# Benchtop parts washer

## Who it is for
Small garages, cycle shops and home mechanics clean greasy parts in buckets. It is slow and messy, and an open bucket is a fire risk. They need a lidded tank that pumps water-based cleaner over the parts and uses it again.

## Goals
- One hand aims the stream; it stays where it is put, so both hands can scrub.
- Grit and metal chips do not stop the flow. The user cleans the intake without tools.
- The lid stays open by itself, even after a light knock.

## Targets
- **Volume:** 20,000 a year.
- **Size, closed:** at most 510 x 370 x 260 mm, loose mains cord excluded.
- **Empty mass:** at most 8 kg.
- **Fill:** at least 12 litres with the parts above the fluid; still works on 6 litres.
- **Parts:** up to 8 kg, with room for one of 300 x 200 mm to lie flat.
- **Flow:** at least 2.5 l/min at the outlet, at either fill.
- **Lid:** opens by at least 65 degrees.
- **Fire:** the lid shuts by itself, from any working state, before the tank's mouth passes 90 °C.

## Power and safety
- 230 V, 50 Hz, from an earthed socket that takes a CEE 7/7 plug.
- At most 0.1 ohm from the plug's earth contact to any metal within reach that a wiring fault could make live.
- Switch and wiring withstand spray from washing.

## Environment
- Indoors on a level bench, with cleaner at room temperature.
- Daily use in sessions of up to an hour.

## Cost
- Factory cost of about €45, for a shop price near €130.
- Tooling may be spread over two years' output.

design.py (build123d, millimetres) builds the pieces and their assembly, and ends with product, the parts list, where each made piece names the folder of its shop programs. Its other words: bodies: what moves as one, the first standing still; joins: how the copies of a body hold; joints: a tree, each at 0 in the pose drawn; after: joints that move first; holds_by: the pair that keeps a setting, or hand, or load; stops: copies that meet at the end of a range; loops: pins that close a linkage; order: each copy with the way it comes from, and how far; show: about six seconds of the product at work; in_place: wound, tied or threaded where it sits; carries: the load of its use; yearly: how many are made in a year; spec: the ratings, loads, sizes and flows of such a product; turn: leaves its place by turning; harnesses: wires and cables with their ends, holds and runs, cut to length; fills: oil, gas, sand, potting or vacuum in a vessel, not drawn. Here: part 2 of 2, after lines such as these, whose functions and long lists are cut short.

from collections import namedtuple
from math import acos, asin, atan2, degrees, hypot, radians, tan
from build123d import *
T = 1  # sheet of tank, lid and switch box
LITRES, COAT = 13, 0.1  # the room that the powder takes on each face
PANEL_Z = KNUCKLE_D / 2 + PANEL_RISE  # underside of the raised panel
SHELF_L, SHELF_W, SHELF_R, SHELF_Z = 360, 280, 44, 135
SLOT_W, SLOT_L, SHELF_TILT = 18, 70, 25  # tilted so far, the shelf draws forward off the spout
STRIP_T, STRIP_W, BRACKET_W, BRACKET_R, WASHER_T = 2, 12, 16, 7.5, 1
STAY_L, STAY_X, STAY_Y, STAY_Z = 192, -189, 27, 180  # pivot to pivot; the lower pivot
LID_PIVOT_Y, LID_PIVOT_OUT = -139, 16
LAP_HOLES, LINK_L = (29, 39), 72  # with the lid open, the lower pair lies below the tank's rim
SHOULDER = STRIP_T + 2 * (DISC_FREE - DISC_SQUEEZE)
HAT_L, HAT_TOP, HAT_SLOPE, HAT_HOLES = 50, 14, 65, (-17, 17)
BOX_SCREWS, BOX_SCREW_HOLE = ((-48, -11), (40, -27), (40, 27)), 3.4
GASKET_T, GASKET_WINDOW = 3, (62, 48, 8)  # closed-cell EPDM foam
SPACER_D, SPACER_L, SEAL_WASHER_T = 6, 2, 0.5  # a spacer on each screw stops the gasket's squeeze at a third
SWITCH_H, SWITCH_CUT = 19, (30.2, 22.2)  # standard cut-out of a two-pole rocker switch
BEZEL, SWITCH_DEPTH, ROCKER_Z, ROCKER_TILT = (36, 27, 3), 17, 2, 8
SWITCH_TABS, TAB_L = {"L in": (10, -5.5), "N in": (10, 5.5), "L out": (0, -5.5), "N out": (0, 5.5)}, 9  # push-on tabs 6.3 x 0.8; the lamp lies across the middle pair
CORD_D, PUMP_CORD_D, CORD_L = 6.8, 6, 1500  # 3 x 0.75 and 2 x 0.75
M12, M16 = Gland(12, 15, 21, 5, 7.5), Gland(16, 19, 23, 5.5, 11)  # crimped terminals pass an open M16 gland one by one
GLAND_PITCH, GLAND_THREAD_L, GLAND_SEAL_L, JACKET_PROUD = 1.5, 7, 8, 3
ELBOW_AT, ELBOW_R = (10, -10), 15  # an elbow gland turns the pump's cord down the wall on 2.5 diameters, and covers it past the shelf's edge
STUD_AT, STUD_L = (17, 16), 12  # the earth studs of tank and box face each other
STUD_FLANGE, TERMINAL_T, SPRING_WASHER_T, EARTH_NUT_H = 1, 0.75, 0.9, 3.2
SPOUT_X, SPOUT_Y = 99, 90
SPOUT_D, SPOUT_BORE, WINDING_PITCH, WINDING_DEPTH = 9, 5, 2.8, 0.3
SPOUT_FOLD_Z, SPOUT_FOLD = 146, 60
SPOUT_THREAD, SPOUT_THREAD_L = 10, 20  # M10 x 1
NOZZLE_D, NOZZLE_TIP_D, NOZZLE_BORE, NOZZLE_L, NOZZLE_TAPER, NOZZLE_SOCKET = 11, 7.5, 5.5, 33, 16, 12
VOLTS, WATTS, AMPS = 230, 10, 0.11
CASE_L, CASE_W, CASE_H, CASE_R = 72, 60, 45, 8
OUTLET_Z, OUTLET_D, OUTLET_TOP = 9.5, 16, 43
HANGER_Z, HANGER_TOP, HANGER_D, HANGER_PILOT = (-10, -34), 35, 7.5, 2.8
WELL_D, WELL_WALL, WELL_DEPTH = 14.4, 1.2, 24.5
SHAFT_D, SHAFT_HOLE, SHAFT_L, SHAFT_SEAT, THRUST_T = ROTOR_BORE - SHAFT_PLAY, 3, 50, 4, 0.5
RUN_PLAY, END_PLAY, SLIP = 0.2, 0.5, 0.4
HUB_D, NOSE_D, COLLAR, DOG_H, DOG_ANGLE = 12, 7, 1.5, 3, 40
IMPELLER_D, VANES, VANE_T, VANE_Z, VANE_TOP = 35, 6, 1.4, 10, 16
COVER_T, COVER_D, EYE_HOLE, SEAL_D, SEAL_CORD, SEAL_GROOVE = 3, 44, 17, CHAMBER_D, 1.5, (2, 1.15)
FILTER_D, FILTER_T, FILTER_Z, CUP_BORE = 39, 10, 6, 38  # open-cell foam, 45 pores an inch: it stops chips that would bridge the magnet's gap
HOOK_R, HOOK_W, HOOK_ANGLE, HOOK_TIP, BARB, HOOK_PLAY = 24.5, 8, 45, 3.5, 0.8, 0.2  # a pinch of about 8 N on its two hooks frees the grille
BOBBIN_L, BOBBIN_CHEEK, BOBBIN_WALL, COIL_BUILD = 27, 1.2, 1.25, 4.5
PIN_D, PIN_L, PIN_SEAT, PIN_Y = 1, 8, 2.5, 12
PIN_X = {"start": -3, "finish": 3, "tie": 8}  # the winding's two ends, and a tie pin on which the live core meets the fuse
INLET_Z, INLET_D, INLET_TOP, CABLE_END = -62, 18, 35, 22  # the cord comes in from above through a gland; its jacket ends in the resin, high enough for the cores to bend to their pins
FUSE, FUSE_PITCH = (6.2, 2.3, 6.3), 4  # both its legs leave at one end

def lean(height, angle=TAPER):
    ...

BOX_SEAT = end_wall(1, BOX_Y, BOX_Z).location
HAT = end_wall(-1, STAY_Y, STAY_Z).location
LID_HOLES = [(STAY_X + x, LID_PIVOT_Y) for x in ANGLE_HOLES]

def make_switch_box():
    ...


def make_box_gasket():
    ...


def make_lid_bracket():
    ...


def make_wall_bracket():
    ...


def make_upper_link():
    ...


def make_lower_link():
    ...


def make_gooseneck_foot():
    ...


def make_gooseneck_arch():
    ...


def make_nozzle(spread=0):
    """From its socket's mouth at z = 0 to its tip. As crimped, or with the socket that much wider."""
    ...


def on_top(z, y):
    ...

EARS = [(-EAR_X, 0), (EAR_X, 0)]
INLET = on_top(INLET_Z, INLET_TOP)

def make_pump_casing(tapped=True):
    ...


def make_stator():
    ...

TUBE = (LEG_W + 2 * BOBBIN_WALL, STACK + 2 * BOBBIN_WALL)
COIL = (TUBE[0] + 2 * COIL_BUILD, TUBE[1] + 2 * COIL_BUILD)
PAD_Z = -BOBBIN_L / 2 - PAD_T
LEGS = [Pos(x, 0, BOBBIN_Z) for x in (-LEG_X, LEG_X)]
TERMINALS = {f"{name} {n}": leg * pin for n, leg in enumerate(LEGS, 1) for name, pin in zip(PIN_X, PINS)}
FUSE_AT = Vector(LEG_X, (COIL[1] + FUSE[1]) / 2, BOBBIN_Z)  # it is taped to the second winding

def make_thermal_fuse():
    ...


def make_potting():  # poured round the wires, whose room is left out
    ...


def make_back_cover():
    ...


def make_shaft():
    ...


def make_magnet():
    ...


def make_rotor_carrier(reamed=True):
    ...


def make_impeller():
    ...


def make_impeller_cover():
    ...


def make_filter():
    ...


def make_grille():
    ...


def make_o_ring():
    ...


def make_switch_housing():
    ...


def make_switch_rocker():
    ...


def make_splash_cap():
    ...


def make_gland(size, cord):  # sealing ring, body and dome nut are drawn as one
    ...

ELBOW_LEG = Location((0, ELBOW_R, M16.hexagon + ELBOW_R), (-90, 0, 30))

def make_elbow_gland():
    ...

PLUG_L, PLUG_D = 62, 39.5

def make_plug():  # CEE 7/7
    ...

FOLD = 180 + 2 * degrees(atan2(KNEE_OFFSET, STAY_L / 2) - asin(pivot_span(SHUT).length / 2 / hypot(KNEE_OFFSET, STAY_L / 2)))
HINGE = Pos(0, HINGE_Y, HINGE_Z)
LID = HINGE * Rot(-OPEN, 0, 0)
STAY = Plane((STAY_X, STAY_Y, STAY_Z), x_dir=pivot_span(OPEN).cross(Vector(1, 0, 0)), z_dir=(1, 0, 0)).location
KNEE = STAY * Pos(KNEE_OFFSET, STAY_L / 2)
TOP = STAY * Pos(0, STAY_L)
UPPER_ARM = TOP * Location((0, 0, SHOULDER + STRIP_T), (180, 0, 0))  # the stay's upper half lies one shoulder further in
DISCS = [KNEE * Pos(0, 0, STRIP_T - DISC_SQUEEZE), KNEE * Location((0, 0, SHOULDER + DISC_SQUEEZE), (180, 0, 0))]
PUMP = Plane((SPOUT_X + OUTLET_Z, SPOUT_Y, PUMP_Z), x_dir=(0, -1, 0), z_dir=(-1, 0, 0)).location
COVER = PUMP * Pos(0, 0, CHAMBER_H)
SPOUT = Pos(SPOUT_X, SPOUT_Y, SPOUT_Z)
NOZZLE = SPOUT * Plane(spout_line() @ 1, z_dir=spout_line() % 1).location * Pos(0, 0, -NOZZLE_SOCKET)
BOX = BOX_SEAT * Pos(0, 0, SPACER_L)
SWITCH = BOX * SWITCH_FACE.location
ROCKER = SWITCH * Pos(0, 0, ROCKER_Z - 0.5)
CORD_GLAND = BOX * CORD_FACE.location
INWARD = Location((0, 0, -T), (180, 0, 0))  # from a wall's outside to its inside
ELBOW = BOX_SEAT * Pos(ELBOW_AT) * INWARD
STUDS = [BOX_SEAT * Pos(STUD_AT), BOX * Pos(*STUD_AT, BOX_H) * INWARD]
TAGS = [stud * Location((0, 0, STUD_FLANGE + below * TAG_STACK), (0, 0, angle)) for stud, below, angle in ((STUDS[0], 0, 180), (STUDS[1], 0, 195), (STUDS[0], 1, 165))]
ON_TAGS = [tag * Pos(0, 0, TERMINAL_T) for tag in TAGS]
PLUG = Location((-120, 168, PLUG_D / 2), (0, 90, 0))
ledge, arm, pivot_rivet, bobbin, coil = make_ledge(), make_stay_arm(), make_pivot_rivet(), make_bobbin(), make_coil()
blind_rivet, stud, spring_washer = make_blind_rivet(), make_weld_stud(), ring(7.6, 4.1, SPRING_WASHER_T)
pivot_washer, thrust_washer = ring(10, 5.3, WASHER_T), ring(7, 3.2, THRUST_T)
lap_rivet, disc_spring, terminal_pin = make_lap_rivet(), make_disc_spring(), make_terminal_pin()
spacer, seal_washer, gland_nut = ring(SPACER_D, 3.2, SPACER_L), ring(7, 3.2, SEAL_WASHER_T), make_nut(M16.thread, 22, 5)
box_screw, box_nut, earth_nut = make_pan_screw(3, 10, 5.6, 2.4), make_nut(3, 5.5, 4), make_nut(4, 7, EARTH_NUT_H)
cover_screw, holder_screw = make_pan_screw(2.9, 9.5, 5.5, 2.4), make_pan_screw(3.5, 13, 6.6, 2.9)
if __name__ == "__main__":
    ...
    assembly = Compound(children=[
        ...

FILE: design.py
        LID * Location((STAY_X, LID_PIVOT_Y, PANEL_Z), (180, 0, -90)) * make_lid_bracket(),  # Lid bracket-1
        Plane((STAY_X - WASHER_T, STAY_Y, STAY_Z), x_dir=(0, -1, 0), z_dir=(-1, 0, 0)).location * make_wall_bracket(),  # Wall bracket-1
        *[HAT * Pos(0, y) * blind_rivet for y in HAT_HOLES],  # Blind rivet
        *[LID * Pos(x, y, PANEL_Z + T) * blind_rivet for x, y in LID_HOLES],  # Blind rivet
        STAY * arm,  # Stay arm-1
        UPPER_ARM * arm,  # Stay arm-2
        KNEE * make_lower_link(),  # Lower link-1
        KNEE * Pos(0, 0, SHOULDER) * make_upper_link(),  # Upper link-1
        *[STAY * Pos(0, y) * lap_rivet for y in LAP_HOLES],  # Fusible rivet
        *[UPPER_ARM * Pos(0, y) * lap_rivet for y in LAP_HOLES],  # Lap rivet
        STAY * Pos(0, 0, SHOULDER - WASHER_T) * pivot_rivet,  # Pivot rivet-1
        TOP * Pos(0, 0, STRIP_T + SHOULDER) * pivot_rivet,  # Pivot rivet-2
        KNEE * Pos(0, 0, STRIP_T + SHOULDER) * pivot_rivet,  # Pivot rivet-3
        *[place * pivot_washer for place in (STAY * Pos(0, 0, -WASHER_T), TOP * Pos(0, 0, STRIP_T))],  # Pivot washer
        *[place * disc_spring for place in DISCS],  # Disc spring
        BOX * make_switch_box(),  # Switch box-1
        BOX_SEAT * Pos(0, 0, (SPACER_L - GASKET_T) / 2) * make_box_gasket(),  # Box gasket-1
        *[BOX_SEAT * Pos(at) * spacer for at in BOX_SCREWS],  # Box spacer
        *[BOX * Pos(x, y, T) * box_screw for x, y in BOX_SCREWS],  # Box screw
        *[BOX_SEAT * Pos(at) * INWARD * seal_washer for at in BOX_SCREWS],  # Sealing washer
        *[BOX_SEAT * Pos(at) * INWARD * Pos(0, 0, SEAL_WASHER_T) * box_nut for at in BOX_SCREWS],  # Box nut
        SWITCH * make_switch_housing(),  # Switch housing-1
        ROCKER * Rot(0, -ROCKER_TILT, 0) * make_switch_rocker(),  # Switch rocker-1
        SWITCH * Pos(0, 0, BEZEL[2]) * make_splash_cap(),  # Splash cap-1
        CORD_GLAND * make_gland(M16, CORD_D),  # Cord gland-1
        PLUG * make_plug(),  # Mains plug-1
        ELBOW * make_elbow_gland(),  # Elbow gland-1
        *[gland * INWARD * gland_nut for gland in (ELBOW, CORD_GLAND)],  # Gland nut
        *[place * stud for place in STUDS],  # Earth stud
        *[place * spring_washer for place in ON_TAGS],  # Spring washer
        *[place * Pos(0, 0, SPRING_WASHER_T) * earth_nut for place in ON_TAGS],  # Earth nut
        PUMP * make_pump_casing(),  # Pump casing-1
        PUMP * make_stator(),  # Stator-1
        *[PUMP * leg * bobbin for leg in LEGS],  # Bobbin
        *[PUMP * leg * coil for leg in LEGS],  # Coil
        *[PUMP * place * terminal_pin for place in TERMINALS.values()],  # Terminal pin
        PUMP * Pos(FUSE_AT) * make_thermal_fuse(),  # Thermal fuse-1
        PUMP * INLET * make_gland(M12, PUMP_CORD_D),  # Pump gland-1
        PUMP * make_potting(),  # Potting-1
        PUMP * make_back_cover(),  # Back cover-1
        PUMP * Pos(0, 0, -WELL_DEPTH - SHAFT_SEAT) * make_shaft(),  # Pump shaft-1
        *[PUMP * Pos(0, 0, z) * thrust_washer for z in (-WELL_DEPTH, VANE_TOP + END_PLAY)],  # Thrust washer
        PUMP * make_magnet(),  # Rotor magnet-1
        PUMP * make_rotor_carrier(),  # Rotor carrier-1
        PUMP * make_impeller(),  # Impeller-1
        COVER * Pos(0, 0, SEAL_GROOVE[1] / 2) * make_o_ring(),  # O-ring-1
        COVER * make_impeller_cover(),  # Impeller cover-1
        COVER * Pos(0, 0, FILTER_Z) * make_filter(),  # Intake filter-1
        COVER * Rot(0, 0, HOOK_ANGLE) * make_grille(),  # Intake grille-1
        *[COVER * Pos(x, y, COVER_T) * cover_screw for x, y in EARS],  # Cover screw
        *[PUMP * on_top(z, HANGER_TOP + STRIP_T) * holder_screw for z in HANGER_Z],  # Holder screw
        SPOUT * make_gooseneck_foot(),  # Gooseneck foot-1
        SPOUT * make_gooseneck_arch(),  # Gooseneck arch-1
        NOZZLE * make_nozzle(),  # Nozzle-1
    ])

BLUE, ZINC, BLACK = "#0202b4 paint", "zinc steel", "black plastic"
STEEL, PUMP_PLASTIC = "steel DC01", "PBT-GF30 V0"
PIANO_HINGE = "weld-on piano hinge 32 x 1, 320 long, steel, no holes"
ROCKER_SWITCH = "lit rocker switch with splash cap, cut-out 30.2 x 22.2, 2-pole, 16 A, 230 V"
GOOSENECK = "lined coolant gooseneck 9 mm x 380, bore 5, M10x1 x 20 at one end, holds 0.45 N m"
A2 = {"material": "stainless steel 304", "finish": "stainless steel"}
X, Y, Z = [1, 0, 0], [0, 1, 0], [0, 0, 1]


def made(folder, material, finish, **more):
    return {"folder": folder, "material": material, "finish": finish, **more}


def bought(name, material, finish, grams, **more):
    return {"bought": name, "material": material, "finish": finish, "grams": grams, **more}


def thread(male, d, pitch, start, end):
    return [{"male": male, "d": d, "pitch": pitch, "from": start, "to": end}]


def at(place, *point):
    return list((place * Pos(*point)).position) if point else list(place.position)


def way(place, *direction):
    return list((place * Pos(*direction)).position - place.position)


def put(*copies, come=Z, travel=30):
    return {"put": list(copies), "from": come, "travel": travel}


LEFT, FORE, DOWNWARD = [-1, 0, 0], [0, -1, 0], [0, 0, -1]
OUT, FROM_INSIDE = way(BOX, *Z), [way(BOX, 0, 0, -30), [0, 0, 100]]
GLAND_MALE = {size: thread(True, size.thread, GLAND_PITCH, [0, 0, 0], [0, 0, -GLAND_THREAD_L]) for size in (M12, M16)}


# Wiring: plug, two-pole switch, thermal fuse and both coils in series

def led(place, *points):
    return [at(place, *point) for point in points]


def dressed(start, length, points, finish):
    return {"via": [start, length, *points, finish], "dressed": True}


def wire_end(on, by, place, point, out, **more):
    return {"on": on, "by": by, "at": at(place, *point), "out": way(place, *out), **more}


def jacket_end(gland, depth=GLAND_THREAD_L + JACKET_PROUD):
    return {"by": "strip", "at": at(gland, 0, 0, -depth), "along": way(gland, *DOWNWARD)}


def grip(copy, gland, size, **more):
    return {"by": copy, "at": at(gland, 0, 0, size.height - GLAND_SEAL_L / 2), "along": way(gland, *Z), **more}


def receptacles(*tabs):  # fully insulated, crimped, for 0.5 to 1.5 mm2
    return {tab: wire_end("Switch housing-1", "spade 6.3", SWITCH, (*SWITCH_TABS[tab], -SWITCH_DEPTH - TAB_L), DOWNWARD, row=way(SWITCH, *Y)) for tab in tabs}


def ring_terminal(stud, tag, **more):  # crimped, for 0.5 to 1.5 mm2
    return wire_end(stud, "ring M4", tag, (0, 0, 0), X, row=way(tag, *Z), **more)


def soldered(pin, from_pad, out):  # hooked round the pin first
    on_skin = Vector(out).normalized() * PIN_D / 2 - (0, 0, PIN_SEAT + from_pad)
    return {pin: wire_end(f"Terminal pin-{list(TERMINALS).index(pin) + 1}", "solder", PUMP * TERMINALS[pin], on_skin, out)}


LIVE, NEUTRAL, EARTH = [f"0.75 mm2 {colour}" for colour in ("brown", "blue", "green-yellow")]
SUPPLY_TAIL, PUMP_TAIL, EARTH_TAIL, BOND_L = 75, 70, 100, 95  # the tails reach the switch in front of the box; the earth core is the last to pull tight
SUPPLY_LOOP = ((19, 0, 0), (10.5, 8, 2), (10.5, 24, 2), (24, 24, 5.5), (24, 10, 5.5))  # their slack lies in one loop behind the switch
IN_GLAND = M16.height - GLAND_SEAL_L / 2 + GLAND_THREAD_L + JACKET_PROUD
CORD_FALL = [[221, 130, 170], [226, 133, 135], [218, 128, 85], [178, 146, 36]]
CORD_TURNS = (((115, 182, 11), 34), ((150, 170, 4), 34), ((45, 185, 4), 38), ((15, 195, 4), 38))  # centre and radius: the rest lies in loose turns behind the tank
CORD_COIL = [at(Pos(centre) * place) for centre, radius in CORD_TURNS for place in PolarLocations(radius, 8, 270, -360)]

MAINS_CORD = {
    "name": "Mains cord", "after": "Gland nut-2",
    "ends": {"plug": wire_end("Mains plug-1", "mould", PLUG, (0, 0, PLUG_L), Z), "jacket": jacket_end(CORD_GLAND), **receptacles("L in", "N in"),
             "tank": ring_terminal("Earth stud-1", TAGS[0])},
    "holds": {"gland": grip("Cord gland-1", CORD_GLAND, M16)},
    "runs": [["jacket", IN_GLAND, "gland", CORD_L - EARTH_TAIL - IN_GLAND, *CORD_FALL, *CORD_COIL, [0, 157, 4], "plug"],
             *[dressed("jacket", SUPPLY_TAIL, [at(BOX, x, y, SWITCH_H + side * z) for x, y, z in SUPPLY_LOOP], tab) for tab, side in (("L in", 1), ("N in", -1))],
             dressed("jacket", EARTH_TAIL, led(BOX, (17, 0, SWITCH_H), (17, 5, 2), (-24, 3, 1), (-24, 16, 1)), "tank")],
    "cables": [{"kind": "H05VV-F 3x0.75 mains cord", "d": CORD_D, "from": "plug", "to": "jacket",
                "cores": [["L", "L", "L", "brown", AMPS], ["N", "N", "N", "blue", AMPS], ["PE", "PE", "PE", "green-yellow", 0]]}],
    "wires": [["L", "jacket.L", "L in.1", LIVE, AMPS], ["N", "jacket.N", "N in.1", NEUTRAL, AMPS], ["PE", "jacket.PE", "tank.1", EARTH]],
}
EARTH_BOND = {  # gasket and powder insulate the box from the tank
    "name": "Earth bond", "after": "Earth stud-2",
    "ends": {"box": ring_terminal("Earth stud-2", TAGS[1]), "tank": ring_terminal("Earth stud-1", TAGS[2], after="Earth nut-1")},
    "runs": [dressed("box", BOND_L, led(BOX, (-5, 22, 36), (-28, 22, 36), (-28, 22, 6), (-5, 22, 6)), "tank")],
    "wires": [["PE", "box.1", "tank.1", EARTH]],
}
PUMP_CORD = {  # oil-resistant rubber; no earth core, as the motor is cast in resin inside a plastic casing
    "name": "Pump cord", "after": "@stator",
    "ends": {**soldered("tie 2", 4.5, (-1, 0.5, 0)), **soldered("start 1", 4.5, (1, 0.3, 0.2)), "potted": jacket_end(PUMP * INLET, INLET_TOP - CABLE_END),
             "jacket": jacket_end(ELBOW), **receptacles("L out", "N out")},
    "holds": {"pump": grip("Pump gland-1", PUMP * INLET, M12), "elbow": grip("Elbow gland-1", ELBOW * ELBOW_LEG, M16, after="Gland nut-1")},
    "runs": [["potted", 30, "pump", 57.5, "elbow", 54.5, at(ELBOW, 0, 6, 14.5), "jacket"],
             dressed("potted", 22, led(PUMP, (0, 15.5, INLET_Z), (13, 15, -64.5)), "tie 2"), dressed("potted", 17, led(PUMP, (0, 16, INLET_Z)), "start 1"),
             dressed("jacket", PUMP_TAIL, led(BOX, (*ELBOW_AT, 17), (10, -21.5, 24.5), (24, -21.5, 24.5), (24, -8, 24.5), (13, 0, 24.5)), "L out"),
             dressed("jacket", PUMP_TAIL, led(BOX, (*ELBOW_AT, 14), (10, -25, 14), (25, -25, 13.5), (25, -8, 13.5), (13, 0, 13.5)), "N out")],
    "cables": [{"kind": "H05RN-F 2x0.75 rubber cable", "d": PUMP_CORD_D, "from": "jacket", "to": "potted",
                "cores": [["L switched", "L", "L", "brown", AMPS], ["N switched", "N", "N", "blue", AMPS]]}],
    "wires": [["L switched", "L out.1", "jacket.L", LIVE, AMPS], ["L switched", "potted.L", "tie 2.1", LIVE, AMPS],
              ["N switched", "N out.1", "jacket.N", NEUTRAL, AMPS], ["N switched", "potted.N", "start 1.1", NEUTRAL, AMPS]],
}
FUSE_LEGS = {  # sleeved, and soldered with a heat shunt on the leg
    "name": "Fuse legs", "after": "Thermal fuse-1",
    "ends": {**{leg: wire_end("Thermal fuse-1", "lead", PUMP * Pos(FUSE_AT), (side * FUSE_PITCH / 2, 0, -FUSE[2] / 2), DOWNWARD) for leg, side in (("fuse in", 1), ("fuse out", -1))},
             **soldered("tie 2", 1.5, (0, 1, 0.3)), **soldered("start 2", 1.5, (0, 1, 0.3))},
    "runs": [["fuse in", 17, "tie 2"], ["fuse out", 16, "start 2"]],
    "wires": [["L switched", "tie 2.1", "fuse in.1", "AWG24 brown PTFE", AMPS], ["L fused", "fuse out.1", "start 2.1", "AWG24 brown PTFE", AMPS]],
}
COIL_LINK = {  # the coils are wound alike and linked finish to finish, so that the flux runs up one leg and down the other
    "name": "Coil link", "after": "@coil 2",
    "ends": {**soldered("finish 1", 5, (1, -1, -1)), **soldered("finish 2", 5, (-1, -1, -1))},
    "runs": [dressed("finish 1", 22, led(PUMP, (-2, 8.5, -67.8), (8, 8.5, -67.8)), "finish 2")],
    "wires": [["link", "finish 2.1", "finish 1.1", "AWG24 white PTFE 600 V", AMPS]],
}
WINDING_ENDS = [{  # each winding starts through the slot, and ends over the cheek
    "name": f"Coil {n} ends", "after": f"Coil-{n}",
    "ends": {"inner": wire_end(f"Coil-{n}", "lead", PUMP * leg, (0, TUBE[1] / 2 + 0.5, BOBBIN_CHEEK - BOBBIN_L / 2), DOWNWARD), **soldered(f"start {n}", 1.5, (4, -3, 0)),
             "outer": wire_end(f"Coil-{n}", "lead", PUMP * leg, (PIN_X["finish"], COIL[1] / 2, 4 - BOBBIN_L / 2), (0, 1, -2)), **soldered(f"finish {n}", 1.5, Y)},
    "runs": [dressed("inner", 6, led(PUMP * leg, (0, TUBE[1] / 2 + 0.5, PAD_Z - 1.5)), f"start {n}"), ["outer", 10, f"finish {n}"]],
    "wires": [[net, f"start {n}.1", "inner.1", "AWG34 orange enamelled", AMPS], ["link", "outer.1", f"finish {n}.1", "AWG34 orange enamelled", AMPS]],
} for n, leg, net in zip((1, 2), LEGS, ("N switched", "L fused"))]

product = {
    "name": "Benchtop parts washer, 13 litres",
    "yearly": 20000,
    "pieces": {
        "Tank": made("tank", STEEL, BLUE),
        "Ledge": made("ledge", STEEL, BLUE),
        "Pump holder": made("pump_holder", STEEL, BLUE),
        "Shelf": made("shelf", STEEL, BLUE),
        "Lid": made("lid", STEEL, BLUE),
        "Label": made("label", "PVC", "#f0dc00 plastic"),
        "Switch box": made("switch_box", STEEL, BLUE),
        "Box gasket": made("box_gasket", "foam", "black rubber"),
        "Lid bracket": made("lid_bracket", STEEL, ZINC),
        "Wall bracket": made("wall_bracket", STEEL, ZINC),
        "Stay arm": made("stay_arm", STEEL, ZINC),
        "Lower link": made("lower_link", STEEL, ZINC),
        "Upper link": made("upper_link", STEEL, ZINC),
        "Pivot rivet": made("pivot_rivet", "cold-heading steel C10C", ZINC, set=True),
        "Nozzle": made("nozzle", "brass C260", "chrome", set=True),
        "Pump casing": made("pump_casing", PUMP_PLASTIC, BLACK, threads=[
            *thread(False, SPOUT_THREAD, 1, [0, OUTLET_TOP, OUTLET_Z], [0, OUTLET_TOP - SPOUT_THREAD_L - 2, OUTLET_Z]),
            *thread(False, M12.thread, GLAND_PITCH, at(INLET), [0, CASE_H / 2, INLET_Z])]),
        "Stator": made("stator", "electrical steel M400-50A", "steel"),
        "Bobbin": made("bobbin", PUMP_PLASTIC, "white plastic"),
        "Coil": made("coil", "copper winding", "copper"),
        "Potting": made("potting", "cast epoxy", "dark grey plastic"),
        "Back cover": made("back_cover", PUMP_PLASTIC, BLACK),
        "Pump shaft": made("pump_shaft", "stainless steel 316", "stainless steel"),
        "Rotor magnet": made("rotor_magnet", "ceramic ferrite magnet", "dark grey"),
        "Rotor carrier": made("rotor_carrier", "acetal (POM)", "white plastic"),
        "Impeller": made("impeller", "acetal (POM)", "white plastic"),
        "Impeller cover": made("impeller_cover", PUMP_PLASTIC, BLACK),
        "Intake filter": made("intake_filter", "foam", "dark grey"),
        "Intake grille": made("intake_grille", "PP", BLACK),
        "Hinge tank leaf": bought(PIANO_HINGE, "mild steel", BLUE, 55),
        "Hinge lid leaf": bought(PIANO_HINGE, "mild steel", BLUE, 43),
        "Blind rivet": bought("closed-end blind rivet 4 x 10, steel, ISO 15976", "mild steel", ZINC, 1.1, set=True),
        "Pivot washer": {"bought": "ISO7089 M5"},
        "Disc spring": bought("disc spring DIN 2093 A, 10 x 5.2 x 0.5, 325 N, zinc flake coated", "spring steel 51CrV4", ZINC, 0.22, flexible=True),
        "Fusible rivet": bought("fusible rivet 3 x 6, flat head, lead-free eutectic, melts at 79 C", "bismuth alloy Bi57In26Sn17", "tin", 0.4, set=True),
        "Lap rivet": bought("solid rivet 3 x 6, flat head, steel, zinc plated", "mild steel", ZINC, 0.4, set=True),
        "Box screw": {"bought": "ISO7045 M3x10", **A2},
        "Box spacer": bought("round spacer M3 x 2, bore 3.2, outside 6, nylon", "pa6", BLACK, 0.05),
        "Sealing washer": {"bought": "NYLON M3"},
        "Box nut": {"bought": "ISO10511 M3", **A2},
        "Switch housing": bought(ROCKER_SWITCH, "pa66", BLACK, 12),
        "Switch rocker": bought(ROCKER_SWITCH, "pc", "red plastic", 4),
        "Splash cap": bought(ROCKER_SWITCH, "silicone", "clear", 1),
        "Mains plug": bought("earthed mains plug CEE 7/7, 10 A, 230 V, 1.5 m cord 3 x 0.75 mm2", "pvc", BLACK, 140),
        "Cord gland": bought("nylon cable gland M16 x 1.5 with seal and strain relief, cable 4.5 to 10 mm, IP68", "pa6", BLACK, 7, threads=GLAND_MALE[M16]),
        "Pump gland": bought("nylon cable gland M12 x 1.5 with seal, for a 6 mm cable, IP68", "pa6", BLACK, 4, threads=GLAND_MALE[M12]),
        "Elbow gland": bought("nylon elbow cable gland M16 x 1.5, 90 degrees, with seal, cable 4.5 to 10 mm, IP68", "pa6", BLACK, 12, threads=GLAND_MALE[M16]),
        "Gland nut": bought("locknut M16 x 1.5, nylon", "pa6", BLACK, 1.5, threads=thread(False, M16.thread, GLAND_PITCH, [0, 0, 0], [0, 0, 5])),
        "Earth stud": bought("weld stud M4 x 12, ISO 13918 PT, steel 4.8, copper plated", "mild steel S235", "copper plated steel", 1.1, threads=thread(True, 4, 0.7, [0, 0, 2], [0, 0, STUD_L])),
        "Spring washer": bought("spring lock washer M4, DIN 127 B, 4.1 x 7.6 x 0.9", "zinc steel", ZINC, 0.2),
        "Earth nut": {"bought": "ISO4032 M4"},
        "Thermal fuse": bought("thermal fuse 115 C, 2 A, 250 V", "phenolic", "black plastic", 0.3),
        "Terminal pin": bought("bobbin terminal pin 1 x 8, knurled, tinned brass", "brass, tinned", "tin", 0.05),
        "Thrust washer": bought("ptfe washer M3, 3.2 x 7 x 0.5", "ptfe", "white plastic", 0.03),
        "O-ring": {"bought": "ORING 37x1.5", "material": "rubber NBR"},
        "Cover screw": {"bought": "TAPPING 2.9x9.5", **A2},
        "Holder screw": {"bought": "TAPPING 3.5x13", **A2},
        "Gooseneck foot": bought(GOOSENECK, "steel", "chrome", 35, threads=thread(True, SPOUT_THREAD, 1, [0, 0, 0], [0, 0, -SPOUT_THREAD_L])),
        "Gooseneck arch": bought(GOOSENECK, "steel", "chrome", 85),
    },
    "bodies": {
        "frame": ["Tank-1"],
        "lid": ["Lid-1", "Hinge lid leaf-1", "Label-1", "Lid bracket-1", "Blind rivet-3", "Blind rivet-4", "Pivot rivet-2", "Pivot washer-2"],
        "lower stay": ["Stay arm-1", "Lower link-1", "Fusible rivet-1", "Fusible rivet-2", "Pivot rivet-3", "Disc spring-1"],
        "upper stay": ["Stay arm-2", "Upper link-1", "Lap rivet-1", "Lap rivet-2", "Disc spring-2"],
        "spout": ["Gooseneck arch-1", "Nozzle-1"],
        "rocker": ["Switch rocker-1"],
        "rotor": ["Rotor carrier-1", "Rotor magnet-1"],
        "impeller": ["Impeller-1"],
    },
    "joins": [
        *[[copy, "Tank-1", "weld"] for copy in ("Ledge-1", "Ledge-2", "Pump holder-1", "Hinge tank leaf-1")],  # spot welds
        ["Hinge lid leaf-1", "Lid-1", "weld"],  # spot welds
        ["Earth stud-1", "Tank-1", "weld"], ["Earth stud-2", "Switch box-1", "weld"],  # stud welds
        ["Shelf-1", "Ledge-1", "rests"], ["Shelf-1", "Ledge-2", "rests"],
        ["Label-1", "Lid-1", "glue"],
        ["Pivot rivet-1", "Wall bracket-1", "stake"], ["Pivot rivet-2", "Lid bracket-1", "stake"], ["Pivot rivet-3", "Lower link-1", "stake"],
        *[[f"{rivet}-{n}", link, "stake"] for rivet, link in (("Fusible rivet", "Lower link-1"), ("Lap rivet", "Upper link-1")) for n in (1, 2)],  # set cold
        *[[f"Blind rivet-{n}", copy, "stake"] for n, copy in enumerate(["Wall bracket-1"] * 2 + ["Lid bracket-1"] * 2, 1)],
        ["Switch housing-1", "Switch box-1", "snap"], ["Intake grille-1", "Impeller cover-1", "snap"],
        *[[f"Coil-{n}", f"Bobbin-{n}", "linked"] for n in (1, 2)],
        *[[f"Terminal pin-{n}", f"Bobbin-{(n + 2) // 3}", "press"] for n in range(1, 7)],
        *[["Potting-1", copy, "glue"] for copy in ("Pump casing-1", "Stator-1", "Bobbin-1", "Bobbin-2", "Coil-1", "Coil-2", "Thermal fuse-1", "Back cover-1")],  # cast in for good
        ["Rotor carrier-1", "Rotor magnet-1", "overmould"], ["Pump casing-1", "Pump shaft-1", "overmould"],
        ["Gooseneck foot-1", "Pump casing-1", "glue"],  # tightened to 2.5 N m on a locking thread sealant for plastics
        ["Nozzle-1", "Gooseneck arch-1", "crimp"],
    ],
    "joints": [
        # the gooseneck can be bent to any curve over the shelf
        {"name": "spout", "type": "ball", "on": "frame", "moves": "spout", "at": [SPOUT_X, SPOUT_Y, SPOUT_FOLD_Z], "axis": Z,
         "range": {"tilt": [-10, 30], "lean": [-SPOUT_FOLD, 10], "turn": [0, 90]}, "holds_by": ["Gooseneck arch-1", "Gooseneck foot-1"]},
        # lid (74 degrees) and stay (117) follow the knee; the spout is no latch, it only stands in the lid's way
        {"name": "lid", "type": "hinge", "on": "frame", "moves": "lid", "at": at(HINGE), "axis": X},
        {"name": "stay", "type": "hinge", "on": "frame", "moves": "lower stay", "at": at(STAY), "axis": X},
        {"name": "knee", "type": "hinge", "on": "lower stay", "moves": "upper stay", "at": at(KNEE), "axis": LEFT, "range": [0, FOLD], "after": {"spout.lean": -SPOUT_FOLD},
         "holds_by": ["Disc spring-2", "Disc spring-1"]},
        {"name": "switch", "type": "hinge", "on": "frame", "moves": "rocker", "at": at(ROCKER), "axis": way(ROCKER, *Y), "range": [0, 2 * ROCKER_TILT],
         "holds_by": ["Switch rocker-1", "Switch housing-1"]},
        {"name": "rotor", "type": "hinge", "on": "frame", "moves": "rotor", "at": at(PUMP), "axis": LEFT},
        {"name": "free start", "type": "hinge", "on": "rotor", "moves": "impeller", "at": at(PUMP), "axis": LEFT, "range": [0, 360 - 2 * DOG_ANGLE], "holds_by": "load"},
    ],
    "loops": [{"between": ["upper stay", "lid"], "at": at(TOP), "axis": X}],
    "stops": [
        {"joint": "knee", "at": 0, "between": ["Upper link-1", "Lower link-1"]},
        {"joint": "knee", "at": FOLD, "between": ["Lid-1", "Tank-1"]},
        *[{"joint": "free start", "at": angle, "between": ["Impeller-1", "Rotor carrier-1"]} for angle in (0, 360 - 2 * DOG_ANGLE)],
    ],
    "harnesses": [MAINS_CORD, EARTH_BOND, PUMP_CORD, FUSE_LEGS, COIL_LINK, *WINDING_ENDS],
    "order": [
        put("Tank-1"),
        put("Earth stud-1", come=OUT),
        {"put": ["Pump holder-1"], "path": [[0, -20, 0], [0, 0, 170]]},
        put("Ledge-1", "Ledge-2", travel=125),
        {"group": "lid", "steps": [put("Lid-1"), put("Hinge lid leaf-1", "Hinge tank leaf-1", come=way(LID, *DOWNWARD))]},
        put("@lid"),  # the body is now powder coated; the stay would melt in the oven
        put("Label-1", come=way(LID, *DOWNWARD)),
        {"group": "lower half", "steps": [put("Lower link-1"), put("Stay arm-1", come=X), put("Fusible rivet-1", "Fusible rivet-2", come=X)]},
        {"group": "upper half", "steps": [put("Upper link-1"), put("Stay arm-2", come=LEFT), put("Lap rivet-1", "Lap rivet-2", come=LEFT)]},
        {"group": "stay", "steps": [
            put("Wall bracket-1"),
            *[put(copy, come=X) for copy in ("Pivot washer-1", "@lower half", "Pivot rivet-1", "Disc spring-1", "Disc spring-2", "@upper half", "Pivot rivet-3")],
            put("Pivot washer-2", come=LEFT), put("Lid bracket-1", come=LEFT), put("Pivot rivet-2", come=X)]},
        {"put": ["@stay"], "path": [[20, 0, 0], [0, -100, 0], [0, 0, 80]]},
        put("Blind rivet-1", "Blind rivet-2", come=way(HAT, *Z)),
        put("Blind rivet-3", "Blind rivet-4", come=way(LID, *Z)),
        *[{"group": f"coil {n}", "steps": [put(f"Bobbin-{n}"), put(*[f"Terminal pin-{3 * n - k}" for k in (2, 1, 0)], come=X),
                                           {"put": [f"Coil-{n}"], "in_place": "wound"}]} for n in (1, 2)],
        {"group": "stator", "steps": [put("Stator-1"), put("@coil 1", come=LEFT, travel=60), put("@coil 2", come=LEFT, travel=60), put("Thermal fuse-1")]},
        {"group": "rotor", "steps": [put("Rotor magnet-1"), put("Rotor carrier-1", come=LEFT)]},  # moulded through the magnet, not pushed in
        {"group": "pump", "steps": [
            put("Pump shaft-1"), put("Pump casing-1", come=X, travel=60),  # moulded round the shaft, not pushed on
            put("Pump gland-1"), put("@stator", come=X, travel=75), {"put": ["Potting-1"], "in_place": "poured"}, put("Back cover-1", come=X),
            *[put(copy, come=LEFT, travel=60) for copy in ("Thrust washer-1", "@rotor", "Impeller-1", "Thrust washer-2", "O-ring-1", "Impeller cover-1")],
            put("Cover screw-1", "Cover screw-2", come=LEFT), put("Intake filter-1", come=LEFT), put("Intake grille-1", come=LEFT)]},
        {"put": ["@pump"], "path": [[0, -60, 0], [-30, 0, 0], [0, 0, 225]]},
        put("Holder screw-1", "Holder screw-2", travel=180),
        {"put": ["Elbow gland-1"], "path": FROM_INSIDE},  # slid over the pump's cord first; its dome nut is tightened last
        put("Gland nut-1", come=OUT), put("Box gasket-1", come=OUT),
        put("Box spacer-1", "Box spacer-2", "Box spacer-3", come=OUT),
        put("Mains plug-1"),  # with its cord
        {"group": "switch box", "steps": [
            put("Switch box-1"), *[put(copy, come=way(STUDS[1], *Z), travel=50) for copy in ("Earth stud-2", "Spring washer-2", "Earth nut-2")],
            put("Cord gland-1", come=Y), {"put": ["Gland nut-2"], "path": [way(BOX, -7, 0, 0), way(BOX, 0, 0, -40)]}]},
        *[put(copy, come=OUT) for copy in ("Spring washer-1", "Earth nut-1", "Spring washer-3", "Earth nut-3")],  # the box is held aside on its earth wires
        put("@switch box", come=OUT),  # the four receptacles hang out of the switch's cut-out
        put("Box screw-1", "Box screw-2", "Box screw-3", come=OUT),
        *[{"put": [f"{piece}-{n}" for n in (1, 2, 3)], "path": FROM_INSIDE} for piece in ("Sealing washer", "Box nut")],
        put("Switch housing-1", "Switch rocker-1", "Splash cap-1", come=FORE, travel=45),  # plugged in front of the box, then snapped in
        {"group": "spout", "steps": [put("Gooseneck foot-1", "Gooseneck arch-1"), put("Nozzle-1", come=way(NOZZLE, *Z))]},
        {"put": ["@spout"], "path": [[0, 0, 94], [0, -100, 0], [0, 0, 100], [0, -220, 0]]},  # screwed in while straight, and bent after
        {"put": ["Shelf-1"], "turn": {"at": [0, SHELF_W / 2 + 1, SHELF_Z - 6], "axis": LEFT, "angle": SHELF_TILT},
         "path": [[0, -SLOT_L + 10, 0], [0, -SHELF_W, lean(SHELF_W, SHELF_TILT)]]},
    ],
    "show": [
        {"move": {"switch": 2 * ROCKER_TILT}, "seconds": 0.4},
        {"light": True, "seconds": 0.2},
        {"move": {"rotor": 1440, "spout.turn": 45}, "seconds": 1.2, "steady": True},
        {"move": {"switch": 0, "spout.turn": 0}, "seconds": 0.5},
        {"light": False, "seconds": 0.1},
        {"move": {"spout.lean": -SPOUT_FOLD}, "seconds": 0.7},
        {"move": {"knee": FOLD}, "seconds": 1.4},
        {"move": {"knee": 0}, "seconds": 1.2},
        {"move": {"spout.lean": 0}, "seconds": 0.7},
    ],
    "carries": [{"on": ["Shelf-1"], "newtons": 100}, {"on": ["Tank-1"], "newtons": 500}],
    "fills": [{"in": "Tank-1", "of": "water", "litres": LITRES}],
    "spec": {
        "size": [455, None, None], "volts": VOLTS, "watts": WATTS,
        "grams": 7000 + 1000 * LITRES,  # 7 kg empty, and the fill
        "mates": [["Pump casing-1", "M10x1"], ["Mains plug-1", "CEE 7/7 plug"]],
        # the passage starts behind the open-cell filter
        "flows": [{"of": "water", "bar": 0.14, "in": at(COVER, -6, 0, (COVER_T + FILTER_Z) / 2), "out": at(NOZZLE, 0, 0, NOZZLE_L - 2), "bore": SPOUT_BORE}],
    },
}
